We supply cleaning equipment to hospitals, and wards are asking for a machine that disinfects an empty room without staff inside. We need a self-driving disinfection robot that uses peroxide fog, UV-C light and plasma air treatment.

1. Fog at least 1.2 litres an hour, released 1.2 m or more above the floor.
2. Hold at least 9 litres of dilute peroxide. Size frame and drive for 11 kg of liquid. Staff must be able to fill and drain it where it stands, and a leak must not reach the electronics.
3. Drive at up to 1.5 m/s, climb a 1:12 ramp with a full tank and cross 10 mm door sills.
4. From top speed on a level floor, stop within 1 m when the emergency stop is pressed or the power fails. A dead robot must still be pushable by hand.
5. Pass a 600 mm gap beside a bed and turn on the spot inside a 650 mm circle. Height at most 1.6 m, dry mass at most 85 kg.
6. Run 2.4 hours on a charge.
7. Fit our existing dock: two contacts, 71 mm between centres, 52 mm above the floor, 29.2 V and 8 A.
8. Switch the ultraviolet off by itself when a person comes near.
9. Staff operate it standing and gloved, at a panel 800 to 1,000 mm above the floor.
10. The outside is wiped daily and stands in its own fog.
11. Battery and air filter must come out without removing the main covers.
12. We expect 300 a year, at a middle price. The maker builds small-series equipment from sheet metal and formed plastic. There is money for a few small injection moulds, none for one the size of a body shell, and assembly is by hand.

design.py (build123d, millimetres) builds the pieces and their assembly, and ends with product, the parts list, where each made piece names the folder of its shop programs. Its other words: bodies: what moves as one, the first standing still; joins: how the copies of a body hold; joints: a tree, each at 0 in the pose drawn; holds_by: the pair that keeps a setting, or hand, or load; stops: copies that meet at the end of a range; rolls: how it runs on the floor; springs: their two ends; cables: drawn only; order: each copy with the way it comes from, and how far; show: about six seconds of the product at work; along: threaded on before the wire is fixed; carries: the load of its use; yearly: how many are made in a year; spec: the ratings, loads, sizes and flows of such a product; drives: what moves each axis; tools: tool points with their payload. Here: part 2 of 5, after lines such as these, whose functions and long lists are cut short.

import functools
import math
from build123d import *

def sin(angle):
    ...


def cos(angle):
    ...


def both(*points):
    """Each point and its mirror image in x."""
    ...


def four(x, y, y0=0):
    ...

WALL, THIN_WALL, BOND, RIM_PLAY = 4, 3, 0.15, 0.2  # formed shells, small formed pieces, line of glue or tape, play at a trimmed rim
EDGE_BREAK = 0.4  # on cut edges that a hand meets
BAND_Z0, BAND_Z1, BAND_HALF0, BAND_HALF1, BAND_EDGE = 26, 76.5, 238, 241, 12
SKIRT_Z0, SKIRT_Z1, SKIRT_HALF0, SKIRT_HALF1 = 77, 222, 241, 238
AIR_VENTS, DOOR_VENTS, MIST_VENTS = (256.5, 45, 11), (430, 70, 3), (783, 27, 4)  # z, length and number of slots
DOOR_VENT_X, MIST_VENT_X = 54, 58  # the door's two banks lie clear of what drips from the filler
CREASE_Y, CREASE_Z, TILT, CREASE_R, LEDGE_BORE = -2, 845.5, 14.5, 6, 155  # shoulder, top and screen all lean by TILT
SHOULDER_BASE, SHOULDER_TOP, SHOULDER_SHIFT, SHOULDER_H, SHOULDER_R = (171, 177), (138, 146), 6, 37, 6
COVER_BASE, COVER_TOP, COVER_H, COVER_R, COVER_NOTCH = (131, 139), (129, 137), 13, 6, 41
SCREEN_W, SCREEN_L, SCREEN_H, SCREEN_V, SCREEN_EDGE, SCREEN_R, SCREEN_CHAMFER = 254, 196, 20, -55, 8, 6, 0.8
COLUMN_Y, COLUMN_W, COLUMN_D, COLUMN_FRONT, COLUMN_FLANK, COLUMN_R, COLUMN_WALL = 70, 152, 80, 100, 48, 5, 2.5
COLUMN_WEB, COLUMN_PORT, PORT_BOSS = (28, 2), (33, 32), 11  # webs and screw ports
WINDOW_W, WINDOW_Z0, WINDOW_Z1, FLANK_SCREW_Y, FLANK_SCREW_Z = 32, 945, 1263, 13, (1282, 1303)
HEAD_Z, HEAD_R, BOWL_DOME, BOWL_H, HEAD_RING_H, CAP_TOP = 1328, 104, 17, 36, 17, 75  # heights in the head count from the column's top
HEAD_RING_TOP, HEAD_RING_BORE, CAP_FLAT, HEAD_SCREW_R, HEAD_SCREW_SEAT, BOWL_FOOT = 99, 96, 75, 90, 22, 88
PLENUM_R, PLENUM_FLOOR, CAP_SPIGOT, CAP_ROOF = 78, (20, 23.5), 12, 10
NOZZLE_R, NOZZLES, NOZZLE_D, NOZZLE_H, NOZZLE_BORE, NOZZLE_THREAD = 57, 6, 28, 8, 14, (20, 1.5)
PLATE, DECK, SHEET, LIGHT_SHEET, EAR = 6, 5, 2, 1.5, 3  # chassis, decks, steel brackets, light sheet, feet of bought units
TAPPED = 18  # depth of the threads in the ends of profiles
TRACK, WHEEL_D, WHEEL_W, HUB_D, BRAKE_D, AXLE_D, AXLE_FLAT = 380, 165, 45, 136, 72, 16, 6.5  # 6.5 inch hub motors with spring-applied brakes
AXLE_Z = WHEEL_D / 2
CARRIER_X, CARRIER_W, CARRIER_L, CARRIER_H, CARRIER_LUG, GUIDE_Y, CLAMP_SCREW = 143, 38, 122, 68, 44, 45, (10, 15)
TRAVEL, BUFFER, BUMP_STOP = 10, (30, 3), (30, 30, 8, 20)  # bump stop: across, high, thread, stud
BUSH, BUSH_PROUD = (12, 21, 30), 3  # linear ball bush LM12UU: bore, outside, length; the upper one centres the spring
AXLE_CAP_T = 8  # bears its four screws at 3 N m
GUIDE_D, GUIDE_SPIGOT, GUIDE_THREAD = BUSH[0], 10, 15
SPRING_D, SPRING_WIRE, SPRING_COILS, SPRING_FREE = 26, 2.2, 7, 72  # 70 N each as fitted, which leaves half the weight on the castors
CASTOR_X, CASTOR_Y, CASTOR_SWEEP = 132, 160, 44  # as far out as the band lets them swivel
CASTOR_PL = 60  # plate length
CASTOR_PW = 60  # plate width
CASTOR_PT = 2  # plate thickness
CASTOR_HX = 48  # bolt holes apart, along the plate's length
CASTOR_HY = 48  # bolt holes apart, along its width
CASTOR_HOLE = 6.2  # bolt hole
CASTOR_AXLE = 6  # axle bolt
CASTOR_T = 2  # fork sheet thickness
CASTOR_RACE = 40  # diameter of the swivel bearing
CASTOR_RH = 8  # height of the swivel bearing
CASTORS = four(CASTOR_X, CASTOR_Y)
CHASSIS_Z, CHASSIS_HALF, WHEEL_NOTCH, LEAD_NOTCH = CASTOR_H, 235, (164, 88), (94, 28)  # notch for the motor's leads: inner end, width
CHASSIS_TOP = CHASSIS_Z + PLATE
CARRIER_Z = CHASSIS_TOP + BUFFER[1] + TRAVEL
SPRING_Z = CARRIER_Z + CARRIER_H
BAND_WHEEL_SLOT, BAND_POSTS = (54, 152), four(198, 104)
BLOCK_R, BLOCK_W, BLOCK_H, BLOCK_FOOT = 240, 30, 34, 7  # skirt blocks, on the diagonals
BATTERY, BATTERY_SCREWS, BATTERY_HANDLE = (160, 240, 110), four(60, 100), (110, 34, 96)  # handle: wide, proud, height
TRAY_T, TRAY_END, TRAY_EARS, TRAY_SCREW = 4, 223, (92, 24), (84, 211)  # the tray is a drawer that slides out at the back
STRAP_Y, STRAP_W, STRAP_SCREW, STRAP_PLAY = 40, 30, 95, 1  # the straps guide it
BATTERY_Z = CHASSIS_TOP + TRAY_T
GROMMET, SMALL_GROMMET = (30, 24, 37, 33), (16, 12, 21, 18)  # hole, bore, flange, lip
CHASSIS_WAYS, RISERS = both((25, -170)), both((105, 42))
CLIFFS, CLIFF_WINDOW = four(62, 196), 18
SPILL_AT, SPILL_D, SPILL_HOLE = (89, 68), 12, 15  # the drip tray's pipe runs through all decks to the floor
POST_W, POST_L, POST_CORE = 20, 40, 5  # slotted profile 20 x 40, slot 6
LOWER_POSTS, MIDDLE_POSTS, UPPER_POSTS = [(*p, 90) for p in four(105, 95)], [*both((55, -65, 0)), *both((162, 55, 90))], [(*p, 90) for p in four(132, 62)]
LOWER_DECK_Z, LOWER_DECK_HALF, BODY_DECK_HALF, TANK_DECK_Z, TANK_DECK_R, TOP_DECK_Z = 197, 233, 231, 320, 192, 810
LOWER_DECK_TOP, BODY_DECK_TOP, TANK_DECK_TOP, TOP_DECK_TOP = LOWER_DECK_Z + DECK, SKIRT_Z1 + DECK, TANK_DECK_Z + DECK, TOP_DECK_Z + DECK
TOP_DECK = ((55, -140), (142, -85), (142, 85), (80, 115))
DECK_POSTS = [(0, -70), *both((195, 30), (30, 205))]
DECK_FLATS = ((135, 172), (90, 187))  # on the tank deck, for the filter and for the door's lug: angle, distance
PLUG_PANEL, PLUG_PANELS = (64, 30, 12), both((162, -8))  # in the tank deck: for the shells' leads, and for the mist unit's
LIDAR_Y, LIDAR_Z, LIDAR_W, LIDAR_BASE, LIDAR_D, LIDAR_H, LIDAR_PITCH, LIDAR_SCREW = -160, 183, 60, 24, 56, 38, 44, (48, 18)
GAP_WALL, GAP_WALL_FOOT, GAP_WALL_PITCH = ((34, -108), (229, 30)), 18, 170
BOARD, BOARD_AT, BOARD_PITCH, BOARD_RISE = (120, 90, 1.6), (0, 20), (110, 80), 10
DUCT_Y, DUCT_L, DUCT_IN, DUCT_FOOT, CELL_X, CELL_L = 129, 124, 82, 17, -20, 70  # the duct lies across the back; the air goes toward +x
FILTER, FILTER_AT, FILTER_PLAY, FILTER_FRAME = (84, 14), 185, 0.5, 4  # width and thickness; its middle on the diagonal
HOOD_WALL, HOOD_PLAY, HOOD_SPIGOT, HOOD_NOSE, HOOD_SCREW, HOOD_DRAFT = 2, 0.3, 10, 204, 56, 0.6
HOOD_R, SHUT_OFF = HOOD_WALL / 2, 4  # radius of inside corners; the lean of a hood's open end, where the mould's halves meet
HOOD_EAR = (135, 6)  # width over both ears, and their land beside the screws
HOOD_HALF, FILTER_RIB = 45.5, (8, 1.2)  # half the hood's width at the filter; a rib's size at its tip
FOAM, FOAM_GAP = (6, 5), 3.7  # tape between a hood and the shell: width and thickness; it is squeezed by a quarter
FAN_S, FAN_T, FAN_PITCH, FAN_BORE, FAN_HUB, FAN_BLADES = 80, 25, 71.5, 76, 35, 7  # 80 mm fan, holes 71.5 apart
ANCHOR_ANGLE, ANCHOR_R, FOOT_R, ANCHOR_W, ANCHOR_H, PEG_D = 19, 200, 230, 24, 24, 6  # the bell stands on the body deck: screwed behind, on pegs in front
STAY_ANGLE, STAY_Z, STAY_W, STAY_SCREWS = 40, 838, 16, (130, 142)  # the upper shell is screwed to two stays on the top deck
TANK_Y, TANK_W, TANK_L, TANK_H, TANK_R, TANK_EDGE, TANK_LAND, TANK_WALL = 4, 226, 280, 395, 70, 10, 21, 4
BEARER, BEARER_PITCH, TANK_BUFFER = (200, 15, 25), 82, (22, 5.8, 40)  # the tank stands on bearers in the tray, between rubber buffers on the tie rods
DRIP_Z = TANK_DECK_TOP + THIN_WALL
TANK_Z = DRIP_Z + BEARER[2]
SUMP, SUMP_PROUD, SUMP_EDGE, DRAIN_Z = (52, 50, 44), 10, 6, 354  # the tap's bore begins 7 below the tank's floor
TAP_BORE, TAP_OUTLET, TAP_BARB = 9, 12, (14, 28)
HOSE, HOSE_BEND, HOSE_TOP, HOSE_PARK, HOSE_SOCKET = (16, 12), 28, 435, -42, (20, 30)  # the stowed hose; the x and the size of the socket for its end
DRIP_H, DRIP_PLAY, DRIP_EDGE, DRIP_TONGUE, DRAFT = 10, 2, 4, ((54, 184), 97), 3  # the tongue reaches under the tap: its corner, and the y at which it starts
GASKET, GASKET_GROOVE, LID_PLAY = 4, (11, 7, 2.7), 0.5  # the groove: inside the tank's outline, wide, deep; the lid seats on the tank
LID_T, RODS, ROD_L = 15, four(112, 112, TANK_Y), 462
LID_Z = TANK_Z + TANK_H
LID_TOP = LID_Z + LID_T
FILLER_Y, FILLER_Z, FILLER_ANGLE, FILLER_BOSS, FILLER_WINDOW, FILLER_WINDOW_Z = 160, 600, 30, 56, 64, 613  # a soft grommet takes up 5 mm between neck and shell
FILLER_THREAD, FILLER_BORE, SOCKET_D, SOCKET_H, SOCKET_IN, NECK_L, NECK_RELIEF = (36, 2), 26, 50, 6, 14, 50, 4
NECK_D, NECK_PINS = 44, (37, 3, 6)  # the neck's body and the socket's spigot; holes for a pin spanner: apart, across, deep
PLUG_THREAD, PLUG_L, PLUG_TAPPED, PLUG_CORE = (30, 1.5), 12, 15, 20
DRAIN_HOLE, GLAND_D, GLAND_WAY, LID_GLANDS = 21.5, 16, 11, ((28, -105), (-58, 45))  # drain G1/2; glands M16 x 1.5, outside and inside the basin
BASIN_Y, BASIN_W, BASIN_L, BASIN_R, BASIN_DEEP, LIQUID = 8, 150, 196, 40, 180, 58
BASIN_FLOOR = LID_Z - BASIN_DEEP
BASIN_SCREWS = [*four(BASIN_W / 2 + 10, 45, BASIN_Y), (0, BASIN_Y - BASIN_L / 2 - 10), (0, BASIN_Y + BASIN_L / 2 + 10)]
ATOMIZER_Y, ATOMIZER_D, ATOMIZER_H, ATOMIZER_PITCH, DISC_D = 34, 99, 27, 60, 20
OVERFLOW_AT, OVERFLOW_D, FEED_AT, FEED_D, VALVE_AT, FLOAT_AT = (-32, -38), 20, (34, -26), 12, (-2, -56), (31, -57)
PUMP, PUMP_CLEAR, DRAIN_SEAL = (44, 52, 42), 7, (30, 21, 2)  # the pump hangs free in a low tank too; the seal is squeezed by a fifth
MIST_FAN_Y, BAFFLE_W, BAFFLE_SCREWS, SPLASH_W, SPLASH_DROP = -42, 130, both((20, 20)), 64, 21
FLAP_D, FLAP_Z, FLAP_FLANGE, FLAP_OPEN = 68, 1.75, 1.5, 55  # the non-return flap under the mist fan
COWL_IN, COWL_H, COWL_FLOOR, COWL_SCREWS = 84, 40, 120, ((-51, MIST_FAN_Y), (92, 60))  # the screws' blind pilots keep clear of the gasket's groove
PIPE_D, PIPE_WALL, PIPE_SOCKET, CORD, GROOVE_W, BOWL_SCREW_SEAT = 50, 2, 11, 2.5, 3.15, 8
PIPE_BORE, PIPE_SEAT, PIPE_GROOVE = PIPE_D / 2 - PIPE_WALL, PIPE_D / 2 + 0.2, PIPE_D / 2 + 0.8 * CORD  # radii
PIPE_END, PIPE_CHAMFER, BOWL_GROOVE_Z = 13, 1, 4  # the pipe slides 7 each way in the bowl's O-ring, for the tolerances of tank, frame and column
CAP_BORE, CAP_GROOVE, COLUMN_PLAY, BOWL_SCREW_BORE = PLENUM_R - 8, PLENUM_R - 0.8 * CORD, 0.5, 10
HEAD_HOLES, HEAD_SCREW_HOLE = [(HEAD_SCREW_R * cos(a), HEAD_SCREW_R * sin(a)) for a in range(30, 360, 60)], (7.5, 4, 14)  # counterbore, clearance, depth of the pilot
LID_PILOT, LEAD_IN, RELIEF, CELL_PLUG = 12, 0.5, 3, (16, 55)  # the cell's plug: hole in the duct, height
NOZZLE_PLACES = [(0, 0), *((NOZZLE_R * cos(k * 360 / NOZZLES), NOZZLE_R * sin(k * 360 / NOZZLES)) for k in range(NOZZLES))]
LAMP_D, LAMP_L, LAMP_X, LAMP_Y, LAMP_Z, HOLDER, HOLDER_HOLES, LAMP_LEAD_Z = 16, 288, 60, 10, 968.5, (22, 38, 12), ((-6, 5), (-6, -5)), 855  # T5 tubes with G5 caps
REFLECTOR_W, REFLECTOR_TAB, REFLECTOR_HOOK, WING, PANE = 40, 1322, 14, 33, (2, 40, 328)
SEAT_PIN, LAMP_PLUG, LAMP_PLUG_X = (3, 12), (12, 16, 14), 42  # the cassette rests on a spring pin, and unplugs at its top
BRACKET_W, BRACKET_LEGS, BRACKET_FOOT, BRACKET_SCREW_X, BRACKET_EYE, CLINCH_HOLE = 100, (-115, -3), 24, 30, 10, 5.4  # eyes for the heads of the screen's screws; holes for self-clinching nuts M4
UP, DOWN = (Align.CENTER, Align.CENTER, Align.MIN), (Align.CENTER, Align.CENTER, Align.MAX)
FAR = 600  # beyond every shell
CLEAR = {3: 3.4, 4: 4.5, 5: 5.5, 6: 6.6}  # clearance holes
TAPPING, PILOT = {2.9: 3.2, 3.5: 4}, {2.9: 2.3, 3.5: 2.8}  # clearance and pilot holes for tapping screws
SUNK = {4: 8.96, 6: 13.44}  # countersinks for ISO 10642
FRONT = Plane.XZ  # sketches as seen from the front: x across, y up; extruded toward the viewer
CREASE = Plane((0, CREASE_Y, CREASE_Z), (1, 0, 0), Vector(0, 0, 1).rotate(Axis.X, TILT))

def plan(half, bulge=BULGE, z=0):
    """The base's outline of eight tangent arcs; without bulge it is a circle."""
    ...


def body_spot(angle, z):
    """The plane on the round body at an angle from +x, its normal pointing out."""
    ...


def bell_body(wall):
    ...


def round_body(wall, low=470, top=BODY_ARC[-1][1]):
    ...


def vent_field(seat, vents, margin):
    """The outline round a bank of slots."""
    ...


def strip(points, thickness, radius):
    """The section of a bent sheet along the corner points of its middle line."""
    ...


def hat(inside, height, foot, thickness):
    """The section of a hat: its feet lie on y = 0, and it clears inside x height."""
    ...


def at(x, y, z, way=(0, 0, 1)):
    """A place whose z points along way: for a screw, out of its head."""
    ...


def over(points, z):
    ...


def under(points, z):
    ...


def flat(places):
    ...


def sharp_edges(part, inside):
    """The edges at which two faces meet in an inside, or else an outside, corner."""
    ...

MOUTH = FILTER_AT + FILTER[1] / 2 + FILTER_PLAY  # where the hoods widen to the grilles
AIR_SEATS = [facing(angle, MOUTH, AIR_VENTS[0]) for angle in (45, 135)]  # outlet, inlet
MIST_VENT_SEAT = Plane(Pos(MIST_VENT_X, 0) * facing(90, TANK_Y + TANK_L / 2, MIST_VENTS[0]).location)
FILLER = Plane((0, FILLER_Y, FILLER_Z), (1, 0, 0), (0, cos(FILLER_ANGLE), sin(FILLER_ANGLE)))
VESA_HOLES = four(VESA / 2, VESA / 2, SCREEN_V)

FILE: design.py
def make_head_ring():
    with BuildPart() as ring:
        with BuildSketch(Plane.XZ):
            with BuildLine():
                face = ThreePointArc((HEAD_R, 0), (HEAD_R - 1.5, HEAD_RING_H / 2), (HEAD_RING_TOP, HEAD_RING_H))
                Polyline(face @ 1, (HEAD_RING_BORE, HEAD_RING_H), (HEAD_RING_BORE, 0), face @ 0)
            make_face()
        revolve(axis=Axis.Z)
    return ring.part


def cap_section():
    brim, spigot, roof = BOWL_H + HEAD_RING_H, PLENUM_R - 0.2, CAP_TOP - CAP_ROOF
    with BuildSketch(Plane.XZ) as section:
        with BuildLine():
            dome = ThreePointArc((HEAD_RING_TOP - 0.5, brim), (HEAD_RING_TOP - 5, brim + 7), (CAP_FLAT + 11, brim + 13))
            Polyline(dome @ 1, (CAP_FLAT + 8, brim + 13), (CAP_FLAT, CAP_TOP), (0, CAP_TOP), (0, roof), (CAP_BORE, roof), (CAP_BORE, BOWL_H - CAP_SPIGOT),
                     (spigot - 1, BOWL_H - CAP_SPIGOT), (spigot, BOWL_H - CAP_SPIGOT + 1), (spigot, BOWL_H), (HEAD_RING_BORE - 0.2, BOWL_H), (HEAD_RING_BORE - 0.2, brim), dome @ 0)
        make_face()
    return section.sketch


def make_head_cap():
    with BuildPart() as cap:
        revolve(cap_section(), Axis.Z)
        with BuildSketch(Plane.XZ):  # O-ring groove
            with Locations((CAP_GROOVE, BOWL_H - CAP_SPIGOT / 2)):
                Rectangle(CORD, GROOVE_W, align=(Align.MIN, Align.CENTER))
        revolve(axis=Axis.Z, mode=Mode.SUBTRACT)
        with Locations(*[(x, y, CAP_TOP) for x, y in NOZZLE_PLACES]):
            Cylinder(NOZZLE_THREAD[0] / 2, 2 * CAP_ROOF + 2, mode=Mode.SUBTRACT)  # M20 x 1.5
        with Locations(*over(HEAD_HOLES, BOWL_H)):
            Cylinder(PILOT[3.5] / 2, HEAD_SCREW_HOLE[2], align=UP, mode=Mode.SUBTRACT)
    return cap.part


def make_nozzle():
    d = NOZZLE_THREAD[0]
    with BuildPart() as nozzle:
        with BuildSketch(Plane.XZ):
            Polygon((NOZZLE_BORE / 2, -CAP_ROOF), (d / 2 - 1, -CAP_ROOF), (d / 2, 1 - CAP_ROOF), (d / 2, -RELIEF), (d / 2 - 1, -RELIEF), (d / 2 - 1, 0), (NOZZLE_D / 2, 0), (NOZZLE_D / 2, 3),
                    (NOZZLE_BORE / 2 + 2, NOZZLE_H), (NOZZLE_BORE / 2, NOZZLE_H), align=None)
        revolve(axis=Axis.Z)
    return nozzle.part


# ---------------------------------------------------------------- where the inside pieces stand
SIDES = [Rot(0, 0, 0), Rot(0, 0, 180)]  # left, right
GUIDES = [(CARRIER_X, GUIDE_Y), (CARRIER_X, -GUIDE_Y), (-CARRIER_X, -GUIDE_Y), (-CARRIER_X, GUIDE_Y)]
DIAGONALS = [Rot(0, 0, turn) for turn in (0, 90, 180, 270)]
BLOCK_HOLES = four(BLOCK_R * cos(45), BLOCK_R * sin(45))
CASTOR_HOLES = [(x + u, y + v) for x, y in CASTORS for u, v in four(CASTOR_HX / 2, CASTOR_HY / 2)]
STRAP_HOLES, TRAY_HOLES = four(STRAP_SCREW, STRAP_Y), both(TRAY_SCREW)
ANCHOR_HOLES, PEG_HOLES = both((ANCHOR_R * cos(ANCHOR_ANGLE), ANCHOR_R * sin(ANCHOR_ANGLE))), both((FOOT_R * cos(45), -FOOT_R * sin(45)))
STAY_HOLES = both(*[(r * cos(STAY_ANGLE), r * sin(STAY_ANGLE)) for r in STAY_SCREWS])
LIDAR_HOLES = four(*LIDAR_SCREW, LIDAR_Y)
BOARD_HOLES = [(BOARD_AT[0] + x, y) for x, y in four(BOARD_PITCH[0] / 2, BOARD_PITCH[1] / 2, BOARD_AT[1])]
DUCT_HOLES = four(DUCT_L / 2 - 14, DUCT_IN / 2 + DUCT_FOOT - 5, DUCT_Y)
CELL_SCREWS = both((20, FAN_T + CELL_L / 2))  # across and along the air fan's axis
CELL_HOLES = [(CELL_X - FAN_T + along, DUCT_Y + across) for across, along in CELL_SCREWS]
HOOD_HOLES = both(*[tuple(Vector(FILTER_AT, side).rotate(Axis.Z, 45))[:2] for side in (HOOD_SCREW, -HOOD_SCREW)])
DUCT_TOP = BODY_DECK_TOP + DUCT_IN + LIGHT_SHEET
AIR_FAN = Plane((CELL_X - FAN_T, DUCT_Y, BODY_DECK_TOP + DUCT_IN - FAN_S / 2), (0, -1, 0), (1, 0, 0)).location
AIR_FAN_OUTLET = AIR_FAN * Location((0, 0, FAN_T), (0, 180, 0))  # a fan blows out past its struts, so these face the cell
FILTER_SEAT = Rot(0, 0, 45) * Pos(0, FILTER_AT, BODY_DECK_TOP + DUCT_IN - HOOD_PLAY)
FLAP, MIST_FAN = Pos(0, MIST_FAN_Y, LID_Z), Pos(0, MIST_FAN_Y, LID_TOP + FLAP_FLANGE)
MIST_FAN_LEAD = MIST_FAN * at(-FAN_S / 2, 20, 1.8, (-1, 0, 0))
COWL_MOUTH = MIST_VENT_SEAT.offset(COWL_FLOOR - 2 * HOOD_R - MIST_VENT_SEAT.origin.Y)
HOOD_END = Plane((DUCT_L / 2 - HOOD_SPIGOT, DUCT_Y, BODY_DECK_TOP), z_dir=(cos(SHUT_OFF), 0, -sin(SHUT_OFF)))
FAN_HOLES = four(FAN_PITCH / 2, FAN_PITCH / 2)
MIST_FAN_HOLES = [(x, MIST_FAN_Y + y) for x, y in FAN_HOLES]
COLUMN_HOLES = four(*COLUMN_PORT, COLUMN_Y)
BRACKET_HOLES = both((BRACKET_SCREW_X, BRACKET_LEGS[0] - BRACKET_FOOT + 8), (BRACKET_SCREW_X, BRACKET_LEGS[1] + BRACKET_FOOT - 8))
GAP_WALL_L = math.dist(*GAP_WALL)
GAP_WALLS = [Location((s * (GAP_WALL[0][0] + GAP_WALL[1][0]) / 2, (GAP_WALL[0][1] + GAP_WALL[1][1]) / 2, LOWER_DECK_TOP),
                      (0, 0, s * math.degrees(math.asin((GAP_WALL[1][1] - GAP_WALL[0][1]) / GAP_WALL_L)))) for s in (1, -1)]
GAP_WALL_SCREWS = [wall * Pos(x, y, SHEET) for wall in GAP_WALLS for x, y in both((GAP_WALL_PITCH / 2, 6 - GAP_WALL_FOOT))]
HEAD = Pos(0, COLUMN_Y, HEAD_Z)
CASSETTES = [Pos(0, COLUMN_Y) * side for side in SIDES]
HOLDER_Z = (LAMP_Z - HOLDER[2] - 0.5, LAMP_Z + LAMP_L + HOLDER[2] + 0.5)
SEAT_PIN_Z = HOLDER_Z[0] - LIGHT_SHEET - SEAT_PIN[0] / 2
LAMP_PLUGS = [cassette * Pos(LAMP_PLUG_X, 0, HOLDER_Z[1] + LIGHT_SHEET) for cassette in CASSETTES]
HOLDERS = [cassette * Location((LAMP_X, 0, z), (turn, 0, 0)) for cassette in CASSETTES for z, turn in zip(HOLDER_Z, (0, 180))]
SCREEN = CREASE.location * Pos(0, SCREEN_V, SHOULDER_H + COVER_H)
DRAIN = Location((0, TANK_Y + TANK_L / 2 + SUMP_PROUD, DRAIN_Z), (-90, 0, 0))
DRAIN_TAP = DRAIN * Pos(0, 0, 0.8 * DRAIN_SEAL[2])
HOSE_Y = DRAIN_TAP.position.Y + TAP_OUTLET
TANK_PORTS = ((FILLER.location, NECK_D + 0.4), (DRAIN, DRAIN_HOLE))
ATOMIZER_HOLES = both((ATOMIZER_PITCH / 2, ATOMIZER_Y))
BASIN_UNDER = BASIN_FLOOR - THIN_WALL
BATTERY_SOCKETS = [at(x, BATTERY[1] / 2, 70, (0, 1, 0)) for x in range(60, -61, -24)]  # plus, minus, the charging pair, two more minus
PUMP_TOP = TANK_Z + TANK_WALL + PUMP_CLEAR + PUMP[2]

# Bought electric units: size of the case, screw holes, places, sockets (on top, or in the side that their y names)
UNITS = {
    "driver": ((126, 97, 31), four(69, 35), [Pos(0, 174, BATTERY_Z)], [(x, y) for y in (10, 30) for x in (-48, -16, 16, 48)]),
    "contactor": ((40, 40, 48), both((27, 0)), [Location((-124, CASTOR_Y, CHASSIS_TOP), (0, 0, 90))], [*four(12, 12), (0, 0)]),
    "fuse": ((44, 26, 24), both((28, 0)), [Location((124, 162, CHASSIS_TOP), (0, 0, -90))], both((14, 0))),
    "sonar": ((84, 54, 18), both((48, 0)), [Location((114, -152, LOWER_DECK_Z), (0, 180, 0))], [*((x, y) for y in (-16, 0, 16) for x in (-27, -9, 9, 27)), (-30, 27)]),
    "cliff": ((20, 16, 36), both((17, 0)), [Location((x, y, CHASSIS_Z), (0, 180, 180 * (y > 0))) for x, y in CLIFFS], [(0, 8)]),
    "computer": ((150, 100, 45), four(81, 35), [Pos(0, -140, BODY_DECK_TOP)], [*((x, 50) for x in range(-24, 25, 12)), *((x, -50) for x in range(-24, 25, 12))]),
    "imu": ((30, 30, 14), both((21, 0)), [Pos(0, -43, BODY_DECK_TOP)], [(0, 0)]),
    "booster": ((74, 74, 32), both((43, 0)), [Location((-145, -28, BODY_DECK_TOP), (0, 0, 90))], both((14, -37))),
    "converter": ((74, 74, 32), both((43, 0)), [Location((145, -28, BODY_DECK_TOP), (0, 0, -90))], [(x, -37) for x in (-24, -8, 24, 8)]),
    "relays": ((70, 44, 34), both((41, 0)), [Pos(138, -108, BODY_DECK_TOP)], [*((x, -11) for x in (-24, 0, 24)), *((x, 11) for x in (-24, -8, 8, 24))]),
    "speaker": ((56, 36, 22), both((34, 0)), [Location((-125, -128, BODY_DECK_TOP), (0, 0, 90))], [(22, 0)]),
    "panel": (PLUG_PANEL, both((38, 0)), [Location((x, y, TANK_DECK_TOP), (0, 0, 90)) for x, y in PLUG_PANELS], [(x, y) for y in (-7, 7) for x in range(-24, 25, 12)]),
    "ballast": ((110, 30, 24), both((61, 0)), [Location((x, -12, TOP_DECK_TOP), (0, 0, 90)) for x in (105, -105)], [(x, 0) for x in (15, 30, 45)]),
}


def unit_sockets(name):
    (_, depth, height), _, _, sockets = UNITS[name]
    return [Pos(x, y, height) if abs(y) < depth / 2 else Location((x, y, height / 2), (-math.copysign(90, y), 0, 0)) for x, y in sockets]


def unit_screws(*names):
    return [place * Pos(x, y, EAR) for name in names for place in UNITS[name][2] for x, y in UNITS[name][1]]


def post_holes(posts):
    return [(x + s * POST_W / 2 * cos(turn), y + s * POST_W / 2 * sin(turn)) for x, y, turn in posts for s in (1, -1)]


CHASSIS_UNIT_SCREWS = unit_screws("contactor", "fuse", "cliff")
BAY_UNIT_SCREWS = unit_screws("computer", "imu", "booster", "converter", "relays", "speaker")

# Threads that are tapped in the plates, by size
CHASSIS_TAPS = {6: CASTOR_HOLES, 5: [*BLOCK_HOLES, *STRAP_HOLES, *TRAY_HOLES], 4: [*BAND_POSTS, *flat(CHASSIS_UNIT_SCREWS)]}
LOWER_DECK_TAPS = {4: [*DECK_POSTS, *LIDAR_HOLES, *flat(GAP_WALL_SCREWS), *flat(unit_screws("sonar"))]}
BODY_DECK_TAPS = {5: ANCHOR_HOLES, 4: [*flat(BAY_UNIT_SCREWS), *DUCT_HOLES, *HOOD_HOLES], 3: BOARD_HOLES}
TANK_DECK_TAPS = {6: RODS, 4: flat(unit_screws("panel"))}
TOP_DECK_TAPS = {4: [*BRACKET_HOLES, *STAY_HOLES, *flat(unit_screws("ballast"))]}
TRAY_TAPS = {4: flat(unit_screws("driver"))}


def holes(*groups):
    """Round holes as a sketch; each group is a diameter and its places."""
    with BuildSketch() as sketch:
        for d, places in groups:
            with Locations(*places):
                Circle(d / 2)
    return sketch.sketch


# ---------------------------------------------------------------- chassis and frame
def make_chassis_plate():
    with BuildPart() as plate:
        with BuildSketch():
            add(Face(plan(CHASSIS_HALF)))
            with Locations(*both((WHEEL_NOTCH[0] + 50, 0))):
                RectangleRounded(100, 2 * WHEEL_NOTCH[1], 10, mode=Mode.SUBTRACT)
            with Locations(*both((CARRIER_X + 10, 0))):  # for the axle's clamp
                RectangleRounded(CARRIER_W + 28, CARRIER_LUG + 8, 4, mode=Mode.SUBTRACT)
            with Locations(*both((CARRIER_X, 0))):  # the motor's leads stay clear at full droop
                SlotOverall(2 * (CARRIER_X - LEAD_NOTCH[0]), LEAD_NOTCH[1], mode=Mode.SUBTRACT)
            add(holes(*CHASSIS_TAPS.items(), (GUIDE_SPIGOT, GUIDES), (CLEAR[6], post_holes(LOWER_POSTS)), (SMALL_GROMMET[0], CHASSIS_WAYS), (SPILL_HOLE, [SPILL_AT])), mode=Mode.SUBTRACT)
        extrude(amount=PLATE)
    return plate.part


def make_lower_deck():
    with BuildPart() as deck:
        with BuildSketch():
            add(Face(plan(LOWER_DECK_HALF)))
            with Locations((0, LIDAR_Y)):
                RectangleRounded(LIDAR_W + 3, LIDAR_W + 3, 4, mode=Mode.SUBTRACT)
            add(holes(*LOWER_DECK_TAPS.items(), (CLEAR[6], [*GUIDES, *post_holes(LOWER_POSTS + MIDDLE_POSTS)]), (GROMMET[0], RISERS), (SPILL_HOLE, [SPILL_AT])), mode=Mode.SUBTRACT)
        extrude(amount=DECK)
        chamfer(deck.faces().sort_by(Axis.Z)[-1].outer_wire().edges(), EDGE_BREAK)  # it lies open in the lidar's gap
        with Locations(*[(x, y, DECK) for x, y in [*GUIDES, *post_holes(LOWER_POSTS)]]):
            CounterSinkHole(CLEAR[6] / 2, SUNK[6] / 2, counter_sink_angle=90)
    return deck.part


def make_body_deck():
    with BuildPart() as deck:
        with BuildSketch():
            add(Face(plan(BODY_DECK_HALF)))
            with Locations(*[Location((x, y), turn) for x, y, turn in MIDDLE_POSTS]):
                RectangleRounded(POST_L + 2, POST_W + 2, 2, mode=Mode.SUBTRACT)
            with Locations(*flat(UNITS["speaker"][2])):  # sound slots into the lidar's gap
                with GridLocations(0, 10, 1, 3):
                    SlotOverall(26, 5, mode=Mode.SUBTRACT)
            add(holes(*BODY_DECK_TAPS.items(), (CLEAR[4], DECK_POSTS), (CLEAR[PEG_D], PEG_HOLES), (GROMMET[0], RISERS), (SPILL_HOLE, [SPILL_AT])), mode=Mode.SUBTRACT)
        extrude(amount=DECK)
        chamfer(deck.faces().sort_by(Axis.Z)[0].outer_wire().edges(), EDGE_BREAK)  # it lies open in the lidar's gap
    return deck.part


def make_tank_deck():
    with BuildPart() as deck:
        with BuildSketch():
            Circle(TANK_DECK_R)
            with Locations(*[Rot(0, 0, angle) * Pos(distance, 0) for angle, distance in DECK_FLATS]):
                Rectangle(FAR, FAR, align=(Align.MIN, Align.CENTER), mode=Mode.SUBTRACT)
            with Locations(*PLUG_PANELS):
                RectangleRounded(PLUG_PANEL[1] - 4, PLUG_PANEL[0] - 3, 2, mode=Mode.SUBTRACT)
            with Locations((0, -TANK_DECK_R)):  # way for the electronics' warm air
                RectangleRounded(110, 80, 10, mode=Mode.SUBTRACT)
            add(holes(*TANK_DECK_TAPS.items(), (CLEAR[6], post_holes(MIDDLE_POSTS + UPPER_POSTS)), (SPILL_HOLE, [SPILL_AT])), mode=Mode.SUBTRACT)
        extrude(amount=DECK)
        with Locations(*[(x, y, DECK) for x, y in post_holes(MIDDLE_POSTS)]):
            CounterSinkHole(CLEAR[6] / 2, SUNK[6] / 2, counter_sink_angle=90)
    return deck.part


def make_top_deck():
    with BuildPart() as deck:
        with BuildSketch():
            Polygon(*TOP_DECK, *[(-x, y) for x, y in TOP_DECK[::-1]], align=None)
            fillet(vertices(), 8)
            add(holes(*TOP_DECK_TAPS.items(), (CLEAR[6], post_holes(UPPER_POSTS)), (CLEAR[5], COLUMN_HOLES), (PIPE_D + 3, [(0, COLUMN_Y)])), mode=Mode.SUBTRACT)
        extrude(amount=DECK)
    return deck.part


def post_section():
    """Slotted profile 20 x 40 with 6 mm slots."""
    with BuildSketch() as section:
        RectangleRounded(POST_L, POST_W, 1.5)
        slots = [Location((x, s * POST_W / 2), 90 - 90 * s) for x in (-POST_W / 2, POST_W / 2) for s in (1, -1)] + [Location((s * POST_L / 2, 0), -90 * s) for s in (1, -1)]
        with Locations(*slots):
            Polygon((3.1, 1), (-3.1, 1), (-3.1, -1.8), (-5.4, -1.8), (-5.4, -3), (-3, -5.4), (3, -5.4), (5.4, -3), (5.4, -1.8), (3.1, -1.8), align=None, mode=Mode.SUBTRACT)
        RectangleRounded(5.4, 15.5, 1.5, mode=Mode.SUBTRACT)
        with Locations(*both((POST_W / 2, 0))):
            Circle(POST_CORE / 2, mode=Mode.SUBTRACT)
    return section.sketch


def post(length):
    with BuildPart() as piece:
        extrude(post_section(), amount=length)
        with Locations(*[(x, y, z) for x, y in both((POST_W / 2, 0)) for z in (0, length)]):
            Cylinder(3, 2 * TAPPED, mode=Mode.SUBTRACT)  # M6
    return piece.part


def make_lower_post():
    return post(LOWER_DECK_Z - CHASSIS_TOP)


def make_middle_post():
    return post(TANK_DECK_Z - LOWER_DECK_TOP)


def make_upper_post():
    return post(TOP_DECK_Z - TANK_DECK_TOP)


def make_wheel_carrier():
    with BuildPart() as carrier:
        with BuildSketch(Plane.YZ):
            with Locations((0, CARRIER_Z)):
                Rectangle(CARRIER_L, CARRIER_H, align=(Align.CENTER, Align.MIN))
                Rectangle(CARRIER_LUG, CARRIER_Z - AXLE_Z + AXLE_FLAT - 0.5, align=(Align.CENTER, Align.MAX))  # 0.5 short of the cap, which squeezes the axle
            fillet(vertices().filter_by(lambda v: abs(v.Y - CARRIER_Z) < 0.01 and abs(v.X) < CARRIER_LUG), 5.5)
            chamfer(vertices().filter_by(lambda v: abs(v.X) > CARRIER_LUG), 1)
            with Locations((0, AXLE_Z - AXLE_D / 2)):
                SlotCenterToCenter(AXLE_D, AXLE_D, rotation=90, mode=Mode.SUBTRACT)
        extrude(amount=CARRIER_W / 2, both=True)
        with Locations((0, GUIDE_Y, CARRIER_Z), (0, -GUIDE_Y, CARRIER_Z)):
            Cylinder(BUSH[1] / 2, CARRIER_H, align=UP, mode=Mode.SUBTRACT)  # H7
        chamfer(carrier.edges(Select.LAST).filter_by(GeomType.CIRCLE), LEAD_IN)
        with Locations(*[(x, y, AXLE_Z - AXLE_FLAT) for x, y in four(*CLAMP_SCREW)]):
            Cylinder(3, TAPPED + 2, align=UP, mode=Mode.SUBTRACT)  # M6
        with Locations((0, 0, SPRING_Z)):
            Cylinder(BUMP_STOP[2] / 2, BUMP_STOP[3] + 3, align=DOWN, mode=Mode.SUBTRACT)  # M8
    return carrier.part


def make_axle_cap():
    with BuildPart() as cap:
        with BuildSketch():
            RectangleRounded(CARRIER_W, CARRIER_LUG + 4, 3)
            add(holes((CLEAR[6], four(*CLAMP_SCREW))), mode=Mode.SUBTRACT)
        extrude(amount=AXLE_CAP_T)
    return cap.part


def make_guide_post():
    """A length of hardened and ground shaft, h6."""
    length, r, spigot = LOWER_DECK_Z - CHASSIS_TOP, GUIDE_D / 2, (GUIDE_SPIGOT - 0.04) / 2
    with BuildPart() as guide:
        with BuildSketch(Plane.XZ):
            Polygon((0, 0.5 - PLATE), (spigot - 0.5, 0.5 - PLATE), (spigot, 1 - PLATE), (spigot, 0), (r, 0), (r, length - LEAD_IN), (r - LEAD_IN, length), (0, length), align=None)
        revolve(axis=Axis.Z)
        with Locations((0, 0, 0.5 - PLATE), (0, 0, length)):
            Cylinder(3, 2 * GUIDE_THREAD, mode=Mode.SUBTRACT)  # M6
    return guide.part


def tube(outside, bore, length):
    with BuildPart() as piece:
        with BuildSketch():
            Circle(outside / 2)
            Circle(bore / 2, mode=Mode.SUBTRACT)
        extrude(amount=length)
    return piece.part


def make_wheel_spring():
    return tube(SPRING_D, SPRING_D - 2 * SPRING_WIRE, LOWER_DECK_Z - SPRING_Z)


def make_drop_buffer():
    return tube(BUFFER[0], BUSH[0] + 0.4, BUFFER[1])


def make_battery_tray():
    with BuildPart() as tray:
        with BuildSketch():
            with Locations((0, TRAY_END)):
                RectangleRounded(BATTERY[0], TRAY_END + BATTERY[1] / 2, 10, align=(Align.CENTER, Align.MAX))
                RectangleRounded(2 * TRAY_EARS[0], TRAY_EARS[1], 4, align=(Align.CENTER, Align.MAX))
            add(holes(*TRAY_TAPS.items(), (CLEAR[5], TRAY_HOLES)), mode=Mode.SUBTRACT)
        extrude(amount=TRAY_T)
        with Locations(*under(BATTERY_SCREWS, 0)):
            CounterSinkHole(CLEAR[4] / 2, SUNK[4] / 2, counter_sink_angle=90)
    return tray.part


def make_battery_strap():
    inside = BATTERY[0] + 2 * STRAP_PLAY
    with BuildPart() as strap:
        extrude(FRONT * hat(inside, TRAY_T + BATTERY[2] + STRAP_PLAY, STRAP_SCREW + 8 - (inside + SHEET) / 2, SHEET), amount=STRAP_W / 2, both=True)
        extrude(holes((CLEAR[5], both((STRAP_SCREW, 0)))), amount=SHEET, mode=Mode.SUBTRACT)
    return strap.part


def make_lidar_bracket():
    drop = LOWER_DECK_Z - LIDAR_Z
    with BuildPart() as bracket:
        extrude(FRONT * hat(LIDAR_W + 8, drop, LIDAR_SCREW[0] + 8 - (LIDAR_W + 8 + SHEET) / 2, SHEET), amount=LIDAR_W / 2, both=True)
        extrude(holes((CLEAR[4], four(*LIDAR_SCREW)), (CLEAR[3], four(LIDAR_PITCH / 2, LIDAR_PITCH / 2)), (16, [(0, 0)])), amount=2 * drop, mode=Mode.SUBTRACT)
    return bracket.part


def make_gap_wall():
    with BuildPart() as wall:
        extrude(Plane.YZ * strip([(-GAP_WALL_FOOT, SHEET / 2), (0, SHEET / 2), (0, SKIRT_Z1 - LOWER_DECK_TOP)], SHEET, SHEET), amount=GAP_WALL_L / 2 - 10, both=True)
        extrude(holes((CLEAR[4], both((GAP_WALL_PITCH / 2, 6 - GAP_WALL_FOOT)))), amount=SHEET, mode=Mode.SUBTRACT)
    return wall.part


def make_air_duct():
    with BuildPart() as duct:
        extrude(Pos(0, DUCT_Y) * (Plane.YZ * hat(DUCT_IN, DUCT_IN, DUCT_FOOT, LIGHT_SHEET)), amount=DUCT_L / 2, both=True)
        extrude(holes((CLEAR[4], [*DUCT_HOLES, *CELL_HOLES])), amount=2 * DUCT_IN, mode=Mode.SUBTRACT)
        with Locations(*[Location((x, DUCT_Y - DUCT_IN / 2, CELL_PLUG[1]), (90, 0, 0)) for x in (CELL_X - FAN_T / 2, CELL_X + CELL_L / 2)]):  # for the plugs of fan and cell
            Cylinder(CELL_PLUG[0] / 2, 4 * LIGHT_SHEET, mode=Mode.SUBTRACT)
    return duct.part


def moulded_block(corners, z, height, wall):
    """A drafted block that stands at z, set in by wall. Its corners are rounded so that the wall between two such blocks stays even."""
    with BuildPart() as block:
        with BuildSketch(Plane.XY.offset(z)):
            Polygon(*corners, align=None)
            if wall:
                offset(amount=-wall, kind=Kind.INTERSECTION)
        extrude(amount=height - wall, taper=HOOD_DRAFT)
        if nooks := sharp_edges(block.part, True):
            fillet(nooks, HOOD_R + wall)
        fillet(sharp_edges(block.part, False).filter_by(lambda edge: edge.center().Z > z + 1), HOOD_R + HOOD_WALL - wall)
    return block.part


def hood_tunnel(wall):
    """The bend from the duct's left end to the diagonal, set in by wall."""
    start, half = DUCT_L / 2 - 2 * HOOD_SPIGOT, DUCT_IN / 2 - HOOD_PLAY
    diagonal = lambda along, across: Vector(along, across).rotate(Axis.Z, 45)
    corners = [(start, DUCT_Y - half), (DUCT_Y - half + HOOD_HALF / cos(45), DUCT_Y - half), diagonal(HOOD_NOSE, -HOOD_HALF), diagonal(HOOD_NOSE, HOOD_HALF), diagonal(FILTER_AT - FILTER[1], HOOD_HALF),
               (DUCT_L / 2 + HOOD_WALL, DUCT_Y + half), (start, DUCT_Y + half)]
    with BuildPart() as tunnel:
        add(moulded_block(corners, BODY_DECK_TOP, DUCT_IN - HOOD_PLAY, wall))
        split(bisect_by=HOOD_END)
    return tunnel.part


def air_way(seat, vents):
    """The passage that opens toward a bank of slots."""
    with BuildPart(mode=Mode.PRIVATE) as way:
        extrude(vent_field(seat, vents, FOAM[0] / 2), amount=120)
        draft(way.faces() - way.faces().filter_by(seat), seat, -HOOD_DRAFT)
        fillet(way.edges() - way.faces().sort_by(Axis(seat.origin, seat.z_dir))[-1].edges(), HOOD_R)
    return way.part

@functools.cache
def hood_body():
    """Joins the duct to a grille of the bell, so that neither fog nor ozone reaches the electronics."""
    seat, rim = AIR_SEATS[0], vent_field(Plane.XY, AIR_VENTS, 1 + FOAM[0]).bounding_box().size
    deck = Plane.XY.offset(BODY_DECK_TOP).rotated((0, 0, -45))
    with BuildPart() as hood:
        with BuildSketch(deck):
            with Locations((0, MOUTH)):
                Rectangle(rim.X, 80, align=(Align.CENTER, Align.MIN))
        extrude(amount=rim.Y, taper=HOOD_DRAFT)
        fillet(hood.edges() - hood.edges().group_by(Axis.Z)[0], HOOD_R + HOOD_WALL)
        add(bell_body(WALL + FOAM_GAP), mode=Mode.INTERSECT)
        add(hood_tunnel(0))
        fillet(sharp_edges(hood.part, True), HOOD_R)
        with BuildSketch(deck):  # ears
            with Locations((0, FILTER_AT - HOOD_EAR[1])):
                Rectangle(HOOD_EAR[0], 3 * HOOD_EAR[1], align=(Align.CENTER, Align.MIN))
        extrude(amount=EAR)
        fillet(sharp_edges(hood.part, True).group_by(Axis.Z)[-1], HOOD_R)
        extrude(holes((CLEAR[4], HOOD_HOLES[::2])), amount=FAR, mode=Mode.SUBTRACT)
        add(air_way(seat.offset(HOOD_WALL + 0.5), AIR_VENTS), mode=Mode.SUBTRACT)
        add(hood_tunnel(HOOD_WALL), mode=Mode.SUBTRACT)
    return hood.part


def make_outlet_hood():
    with BuildPart() as hood:
        add(hood_body())
    return hood.part


def make_inlet_hood():
    """The filter drops into its slot, and the air presses it against two ribs."""
    width, thickness = (size + 2 * FILTER_PLAY for size in FILTER)
    with BuildPart() as hood:
        add(hood_body())
        mirror(about=Plane.YZ, mode=Mode.REPLACE)
        with BuildPart():
            with BuildSketch(Plane(FILTER_SEAT).offset(HOOD_PLAY - DUCT_IN)):
                with Locations(*both((HOOD_HALF - HOOD_WALL - FILTER_RIB[0] / 2 + 0.1, -thickness / 2 - FILTER_RIB[1] / 2 - 1.5))):
                    Rectangle(*FILTER_RIB)
            extrude(amount=DUCT_IN - HOOD_WALL, taper=-HOOD_DRAFT)
            add(hood_tunnel(HOOD_WALL / 2).mirror(Plane.YZ), mode=Mode.INTERSECT)
        fillet(sharp_edges(hood.part, True).filter_by(lambda edge: edge.center().Z > BODY_DECK_TOP + 2 * EAR), HOOD_R / 2)  # the ribs' roots
        with Locations(FILTER_SEAT):
            Box(width, thickness, 2 * HOOD_WALL, align=DOWN, mode=Mode.SUBTRACT)
    return hood.part


def make_switching_board():
    with BuildPart() as board:
        with BuildSketch():
            Rectangle(*BOARD[:2])
            add(holes((3.2, four(BOARD_PITCH[0] / 2, BOARD_PITCH[1] / 2))), mode=Mode.SUBTRACT)
        extrude(amount=BOARD[2])
    return board.part


# ---------------------------------------------------------------- tank and mist unit
def tapered(width, length, radius, low, high):
    """A round-cornered block that has this size at z = 0 and narrows upward by DRAFT."""
    sections = []
    for z in (low, high):
        less = z * sin(DRAFT) / cos(DRAFT)
        with BuildSketch(Plane.XY.offset(z)) as section:
            RectangleRounded(width - 2 * less, length - 2 * less, radius - less)
        sections.append(section.sketch)
    with BuildPart() as block:
        loft(sections, ruled=True)
    return block.part


def drip_body(grow, low=0):
    """The tray upside down, its rim at z = 0."""
    tip, start = DRIP_TONGUE
    half = [(TANK_W / 2 + DRIP_PLAY, TANK_Y - TANK_L / 2 - DRIP_PLAY), (TANK_W / 2 + DRIP_PLAY, start), tip]
    with BuildPart() as body:
        with BuildSketch(Plane.XY.offset(low)):
            Polygon(*half, *[(-x, y) for x, y in half[::-1]], align=None)
            fillet(vertices().filter_by(lambda v: v.Y < tip[1]), TANK_R + DRIP_PLAY)
            fillet(vertices().group_by(Axis.Y)[-1], 20)
            offset(amount=grow - low * sin(DRAFT) / cos(DRAFT))
        extrude(amount=DRIP_H + grow - low, taper=DRAFT)
        fillet(body.edges().group_by(Axis.Z)[-1], DRIP_EDGE + grow)
    return body.part


def make_drip_tray():
    with BuildPart() as tray:
        add(drip_body(THIN_WALL))
        add(drip_body(0, -1), mode=Mode.SUBTRACT)
        extrude(holes((SPILL_D, [(-SPILL_AT[0], SPILL_AT[1])])), amount=FAR, mode=Mode.SUBTRACT)
    return tray.part


def make_spill_pipe():
    return tube(SPILL_D, SPILL_D - 2 * PIPE_WALL, DRIP_Z - BAND_Z0)


def make_tank_bearer():
    with BuildPart() as bearer:
        Box(*BEARER[::-1], align=UP)
    return bearer.part


def make_hose_socket():
    return tube(HOSE_SOCKET[0], HOSE[0], HOSE_SOCKET[1])


@functools.cache
def tank_body(wall):
    with BuildPart() as body:
        with BuildSketch(Plane.XY.offset(TANK_Z + wall)):
            with Locations((0, TANK_Y)):
                RectangleRounded(TANK_W - 2 * wall, TANK_L - 2 * wall, TANK_R - wall)
        extrude(amount=TANK_H - 2 * wall)
        fillet(body.edges().group_by(Axis.Z)[0] + body.edges().group_by(Axis.Z)[-1], TANK_EDGE - wall)
        with Locations(FILLER.offset(-wall)):
            Cylinder(FILLER_BOSS / 2 - wall, FILLER_BOSS, align=DOWN)
        if wall:
            fillet(body.edges().filter_by(GeomType.ELLIPSE), wall)
        with BuildPart(mode=Mode.PRIVATE) as sump:
            with Locations(DRAIN.position - (0, SUMP[1] / 2, 0)):
                Box(*(size - 2 * wall for size in SUMP))
            fillet(sump.edges(), SUMP_EDGE - wall)
        add(sump.part)
        if wall:
            fillet(body.edges(Select.NEW), wall)
    return body.part


def tank_outline(inset):
    with BuildSketch() as outline:
        with Locations((0, TANK_Y)):
            RectangleRounded(TANK_W - 2 * inset, TANK_L - 2 * inset, TANK_R - inset)
    return outline.sketch


def make_tank():
    with BuildPart() as tank:
        add(tank_body(0))
        add(tank_body(TANK_WALL), mode=Mode.SUBTRACT)
        extrude(Pos(0, 0, TANK_Z + TANK_H) * tank_outline(TANK_LAND), amount=-2 * TANK_WALL, mode=Mode.SUBTRACT)
        for seat, d in TANK_PORTS:
            with Locations(seat):
                Cylinder(d / 2, 2 * TANK_WALL + 2, mode=Mode.SUBTRACT)
    return tank.part


def make_filler_socket():
    d = FILLER_THREAD[0]
    with BuildPart() as socket:
        with BuildSketch(Plane.XZ):
            Polygon((d / 2, SOCKET_H), (d / 2, -SOCKET_IN), (NECK_D / 2, -SOCKET_IN), (NECK_D / 2, 0), (SOCKET_D / 2, 0), (SOCKET_D / 2, SOCKET_H), align=None)  # M36 x 2
        revolve(axis=Axis.Z)
    return socket.part


def make_filler_neck():
    r, bore, start = FILLER_THREAD[0] / 2, FILLER_BORE / 2, -SOCKET_H - SOCKET_IN
    end, plug, core = start + NECK_L, PLUG_THREAD[0] / 2, (PLUG_THREAD[0] - PLUG_THREAD[1]) / 2
    with BuildPart() as neck:
        with BuildSketch(Plane.XZ):  # M36 x 2 into the socket, with its relief; M30 x 1.5 for the cap
            Polygon((bore, start), (r - 1.5, start), (r, start + 1.5), (r, -NECK_RELIEF), (r - 1.5, -NECK_RELIEF), (r - 1.5, 0), (NECK_D / 2, 0), (NECK_D / 2, end - 0.5), (NECK_D / 2 - 0.5, end),
                    (plug, end), (plug, end - PLUG_TAPPED), (core, end - PLUG_TAPPED), (core, end - PLUG_CORE), (bore, end - PLUG_CORE), align=None)
        revolve(axis=Axis.Z)
        with Locations(*both((NECK_PINS[0] / 2, 0, end))):
            Cylinder(NECK_PINS[1] / 2, NECK_PINS[2], align=DOWN, mode=Mode.SUBTRACT)
    return neck.part


def gasket_ring(play):
    inset, width, _ = GASKET_GROOVE
    with BuildSketch() as ring:
        add(tank_outline(inset + play))
        add(tank_outline(inset + width - play), mode=Mode.SUBTRACT)
    return ring.sketch


def make_tank_gasket():
    with BuildPart() as gasket:
        extrude(gasket_ring(LID_PLAY), amount=GASKET)
    return gasket.part


def lid_outline():
    with BuildSketch() as outline:
        add(tank_outline(2))
        for x, y in RODS:
            SlotCenterPoint((x * 0.8, TANK_Y + (y - TANK_Y) * 0.87), (x, y), 18)
        fillet(vertices().filter_by(lambda v: any(12 < math.dist((v.X, v.Y), rod) < 25 for rod in RODS)), 6)
    return outline.sketch


def make_tank_lid():
    with BuildPart() as lid:
        extrude(lid_outline(), amount=LID_T)
        extrude(holes((CLEAR[6], RODS), (FAN_BORE, [(0, MIST_FAN_Y)]), (2 * PIPE_BORE, [(0, COLUMN_Y)]), (GLAND_D, LID_GLANDS)), amount=LID_T, mode=Mode.SUBTRACT)
        extrude(gasket_ring(0), amount=GASKET_GROOVE[2], mode=Mode.SUBTRACT)
        with Locations((0, COLUMN_Y, LID_T)):
            Cylinder(PIPE_SEAT, PIPE_SOCKET, align=DOWN, mode=Mode.SUBTRACT)
            Cone(PIPE_SEAT, PIPE_SEAT + 2 * LEAD_IN, 2 * LEAD_IN, align=DOWN, mode=Mode.SUBTRACT)
        extrude(holes((4, MIST_FAN_HOLES)), amount=LID_T, mode=Mode.SUBTRACT)  # M4
        extrude(holes((PILOT[2.9], [*BASIN_SCREWS, *BAFFLE_SCREWS])), amount=LID_PILOT, mode=Mode.SUBTRACT)
        extrude(Pos(0, 0, LID_T) * holes((PILOT[2.9], COWL_SCREWS)), amount=-LID_PILOT, mode=Mode.SUBTRACT)
    return lid.part


def basin_body(grow, margin=40):
    """The basin upside down on its flange."""
    with BuildPart() as body:
        add(tapered(BASIN_W + 2 * grow, BASIN_L + 2 * grow, BASIN_R + grow, grow, BASIN_DEEP + grow))
        fillet(body.edges().group_by(Axis.Z)[-1], 8 + grow)
        with Locations((0, 0, grow)):
            Box(BASIN_W + 2 * margin, BASIN_L + 2 * margin, 20, align=DOWN)
        fillet(body.faces().filter_by(Plane.XY).sort_by(Axis.Z)[1].inner_wires()[0].edges(), 6 - grow)
    return body.part


def basin_flange():
    """It fills the tank's mouth, and so centres the lid."""
    return Pos(0, -BASIN_Y) * tank_outline(TANK_LAND + LID_PLAY)


BASIN = Location((0, BASIN_Y, LID_Z), (0, 180, 0))
BASIN_HOLES = [(d, [(-x, y - BASIN_Y) for x, y in places]) for d, places in  # four kinds in the floor, two in the flange
               ((OVERFLOW_D, [OVERFLOW_AT]), (FEED_D, [FEED_AT]), (10.2, [VALVE_AT, FLOAT_AT]), (CLEAR[4], ATOMIZER_HOLES), (TAPPING[2.9], BASIN_SCREWS), (GLAND_WAY, LID_GLANDS[:1]))]


def make_mist_basin():
    with BuildPart() as basin:
        add(basin_body(THIN_WALL))
        add(basin_body(0, 50), mode=Mode.SUBTRACT)
        extrude(basin_flange(), amount=FAR, mode=Mode.INTERSECT)
        extrude(holes(*BASIN_HOLES), amount=FAR, mode=Mode.SUBTRACT)
    return basin.part


def make_overflow_pipe():
    return tube(OVERFLOW_D, OVERFLOW_D - 2 * PIPE_WALL, LIQUID + 20)


def make_feed_pipe():
    return tube(FEED_D, FEED_D - 2 * PIPE_WALL, BASIN_FLOOR + LIQUID + 12 - PUMP_TOP)


def make_mist_pipe():
    with BuildPart() as pipe:
        add(tube(PIPE_D, PIPE_D - 2 * PIPE_WALL, HEAD_Z + PIPE_END - (LID_TOP - PIPE_SOCKET)))
        chamfer(pipe.edges().filter_by(GeomType.CIRCLE).group_by(SortBy.RADIUS)[-1], PIPE_CHAMFER)  # lead-in for the socket and the O-ring
    return pipe.part


def cowl_body(wall):
    """A box over the mist fan, and a duct that passes the mist pipe to the back; set in by wall, it ends where the duct gets a floor."""
    box, half, end = COWL_IN / 2 + HOOD_WALL, vent_field(Plane.XY, MIST_VENTS, 1 + FOAM[0]).bounding_box().max.X, COWL_FLOOR + wall if wall else FAR / 3
    corners = [(-box, MIST_FAN_Y - box), (box, MIST_FAN_Y - box), (MIST_VENT_X + half, MIST_FAN_Y), (MIST_VENT_X + half, end), (MIST_VENT_X - half, end),
               (MIST_VENT_X - half, MIST_FAN_Y + box), (-box, MIST_FAN_Y + box)]
    return moulded_block(corners, LID_TOP, COWL_H, wall)


def cowl_hollow():
    with BuildPart() as hollow:
        add(cowl_body(HOOD_WALL))
        with BuildSketch(Plane.XY.offset(LID_TOP)):  # notch for the fan's lead
            with Locations((-COWL_IN / 2, MIST_FAN_LEAD.position.Y)):
                Rectangle(4 * HOOD_WALL, 4.5)
        extrude(amount=5.5, taper=DRAFT)
    return hollow.part


def make_intake_cowl():
    """The mist fan breathes through it from outside, and not through the robot."""
    with BuildPart() as cowl:
        add(cowl_body(0))
        add(round_body(THIN_WALL + FOAM_GAP), mode=Mode.INTERSECT)
        with BuildSketch(Plane.XY.offset(LID_TOP)):  # ears
            with Locations(*COWL_SCREWS):
                RectangleRounded(17, 12, 1)
                Circle(TAPPING[2.9] / 2, mode=Mode.SUBTRACT)
        extrude(amount=EAR)
        fillet(sharp_edges(cowl.part, True).group_by(Axis.Z)[-1], HOOD_R)
        add(cowl_hollow(), mode=Mode.SUBTRACT)
        add(air_way(COWL_MOUTH, MIST_VENTS), mode=Mode.SUBTRACT)
    return cowl.part


def make_baffle():
    """Turns the fan's air down onto the liquid; its tail is the splash plate under the mist pipe."""
    t, start, step = LIGHT_SHEET, MIST_FAN_Y + FAN_BORE / 2 + 6, COLUMN_Y - PIPE_D / 2 - 6
    with BuildPart() as baffle:
        extrude(Plane.YZ * strip([(start - 70 * cos(60), -70 * sin(60)), (start, -t / 2), (step, -t / 2), (step, -SPLASH_DROP), (COLUMN_Y + PIPE_D / 2 + 4, -SPLASH_DROP)], t, t), amount=BAFFLE_W / 2, both=True)
        with Locations(*both(((SPLASH_W + BAFFLE_W) / 2, step - 10, 0))):
            Box(BAFFLE_W, FAR, FAR, align=(Align.CENTER, Align.MIN, Align.CENTER), mode=Mode.SUBTRACT)
        extrude(holes((TAPPING[2.9], BAFFLE_SCREWS)), amount=-t, mode=Mode.SUBTRACT)
    return baffle.part


# ---------------------------------------------------------------- lamps and screen bracket
def make_lamp_reflector():
    t = LIGHT_SHEET
    back, flank, low, high = sum(COLUMN_WEB) + 0.2 + t / 2, COLUMN_W / 2 - COLUMN_WALL - t / 2, HOLDER_Z[0] - t / 2, HOLDER_Z[1] + t / 2
    edge = REFLECTOR_W / 2 + 1.5 * t
    with BuildPart() as reflector:
        extrude(FRONT * strip([(flank - REFLECTOR_HOOK, REFLECTOR_TAB), (flank, REFLECTOR_TAB), (flank, high), (back, high), (back, low), (flank - PANE[0], low)], t, t), amount=REFLECTOR_W / 2, both=True)
        extrude(Pos(0, 0, low + 30) * strip([(back + WING, -edge), (back, -edge), (back, edge), (back + WING, edge)], t, t), amount=high - low - 60, dir=(0, 0, 1))
        extrude(Pos(0, 0, low - t) * holes((CLEAR[3], [(LAMP_X + x, y) for x, y in HOLDER_HOLES])), amount=high - low + 2 * t, mode=Mode.SUBTRACT)
        extrude(Pos(0, 0, high) * holes((CLEAR[3], [(LAMP_PLUG_X, 0)])), amount=t, both=True, mode=Mode.SUBTRACT)
        with Locations(*[Location((flank, y, z), (0, 90, 0)) for y in (FLANK_SCREW_Y, -FLANK_SCREW_Y) for z in FLANK_SCREW_Z]):
            Cylinder(PILOT[2.9] / 2, 2 * t, mode=Mode.SUBTRACT)
    return reflector.part


def make_screen_bracket():
    middle = CREASE.offset(SHOULDER_H - THIN_WALL - SHEET / 2).origin
    top = lambda y: middle.Z + (y - middle.Y) * sin(TILT) / cos(TILT)
    (front, back), foot = BRACKET_LEGS, TOP_DECK_TOP + SHEET / 2
    with BuildPart() as bracket:
        extrude(Plane.YZ * strip([(front - BRACKET_FOOT, foot), (front, foot), (front, top(front)), (back, top(back)), (back, foot), (back + BRACKET_FOOT, foot)], SHEET, SHEET), amount=BRACKET_W / 2, both=True)
        extrude(Pos(0, 0, TOP_DECK_TOP) * holes((CLEAR[4], BRACKET_HOLES)), amount=SHEET, mode=Mode.SUBTRACT)
        extrude(CREASE.offset(SHOULDER_H) * holes((BRACKET_EYE, VESA_HOLES)), amount=-THIN_WALL - SHEET - 1, mode=Mode.SUBTRACT)
    return bracket.part


def make_shell_stay():
    """Drawn on the +x side; its leg leans with the upper shell."""
    wall = body_spot(0, STAY_Z).offset(-THIN_WALL - RIM_PLAY - SHEET / 2)
    foot = TOP_DECK_TOP + SHEET / 2
    leg = [(point.X, point.Z) for point in (wall.origin + wall.y_dir * (rise / wall.y_dir.Z) for rise in (foot - wall.origin.Z, 9))]
    with BuildPart() as stay:
        extrude(FRONT * strip([(STAY_SCREWS[0] - 7, foot), *leg], SHEET, SHEET), amount=STAY_W / 2, both=True)
        extrude(Pos(0, 0, TOP_DECK_TOP) * holes((CLEAR[4], [(r, 0) for r in STAY_SCREWS])), amount=SHEET, mode=Mode.SUBTRACT)
        with Locations(wall):
            Cylinder(CLINCH_HOLE / 2, 2 * SHEET, mode=Mode.SUBTRACT)
    return stay.part


# ---------------------------------------------------------------- bought units
def revolved(*points):
    with BuildPart() as piece:
        with BuildSketch(Plane.XZ):
            Polygon(*points, align=None)
        revolve(axis=Axis.Z)
    return piece.part


def make_hub_stator():
    """Axle, wound stator and the brake's magnet inside it, about the wheel's middle; the axle runs along x and has its flat below."""
    end, face = CARRIER_X - CARRIER_W / 2 - TRACK / 2, CARRIER_X + CARRIER_W / 2 - TRACK / 2
    with BuildPart() as stator:
        with BuildSketch():
            Polygon((end, 0), (WHEEL_W / 2 - 6, 0), (WHEEL_W / 2 - 6, 10), (8, 10), (8, BRAKE_D / 2), (-5, BRAKE_D / 2), (-5, BRAKE_D / 2 + 3), (11, BRAKE_D / 2 + 3), (11, HUB_D / 2 - 12),
                    (-11, HUB_D / 2 - 12), (-11, 10), (face, 10), (face, AXLE_D / 2), (end, AXLE_D / 2), align=None)
        revolve(axis=Axis.X)
        with Locations((face, 0, -AXLE_FLAT)):
            Box(CARRIER_W + 1, AXLE_D, AXLE_D, align=(Align.MAX, Align.CENTER, Align.MAX), mode=Mode.SUBTRACT)
    return stator.part


def make_hub_rotor():
    """Rim and covers; the brake's disc is on the outer one."""
    w, r = WHEEL_W / 2, HUB_D / 2
    with BuildPart() as rotor:
        with BuildSketch():
            Polygon((-w, 10.05), (-11.3, 10.05), (-11.3, 21), (-14, 21), (-14, r - 11), (14, r - 11), (14, BRAKE_D / 2), (8.2, BRAKE_D / 2), (8.2, 10.05), (w - 5.5, 10.05), (w - 5.5, 0), (w, 0), (w, 24), (w - 4, 30),
                    (w - 4, r - 8), (w - 1, r - 6), (w - 1, r), (1 - w, r), (1 - w, r - 6), (4 - w, r - 8), (4 - w, 30), (-w, 24), align=None)
        revolve(axis=Axis.X)
        with Locations(Plane.YZ.offset(4 - w)):  # the cover's screws
            with PolarLocations(r - 15, 6):
                Cylinder(3.5, 4)
    return rotor.part


def make_hub_tyre():
    with BuildPart() as tyre:
        with BuildSketch():
            with Locations((0, HUB_D / 2)):
                Rectangle(WHEEL_W, (WHEEL_D - HUB_D) / 2, align=(Align.CENTER, Align.MIN))
            fillet(vertices().group_by(Axis.Y)[-1], 8)
            with Locations(*both((7, WHEEL_D / 2))):  # tread
                Rectangle(2.5, 4, mode=Mode.SUBTRACT)
        revolve(axis=Axis.X)
    return tyre.part


def make_castor_plate():
    with BuildPart() as plate:
        with Locations((0, 0, -CASTOR_PT / 2)):
            Box(CASTOR_PL, CASTOR_PW, CASTOR_PT)
        fillet(plate.edges().filter_by(Axis.Z), 2.5 * CASTOR_PT)
        with GridLocations(CASTOR_HX, CASTOR_HY, 2, 2):
            Hole(CASTOR_HOLE / 2)
        with Locations((0, 0, -CASTOR_PT)):  # upper ball race
            Cone(0.36 * CASTOR_RACE, 0.46 * CASTOR_RACE, 0.45 * CASTOR_RH, rotation=(180, 0, 0), align=(Align.CENTER, Align.CENTER, Align.MIN))
        floor = CASTOR_PT + CASTOR_RH + CASTOR_T
        with Locations((0, 0, -floor / 2 - 0.2)):  # king pin, riveted under the fork
            Cylinder(CASTOR_AXLE / 2 + 1, floor + 0.4 - CASTOR_PT)
        with Locations((0, 0, -floor - 0.2)):
            Cone(0.8 * CASTOR_AXLE + 1, 0.6 * CASTOR_AXLE, 0.3 * CASTOR_AXLE, rotation=(180, 0, 0), align=(Align.CENTER, Align.CENTER, Align.MIN))
        Cylinder(0.8 * CASTOR_AXLE, CASTOR_PT, mode=Mode.SUBTRACT)  # the pin's head lies sunk in the plate
    return plate.part
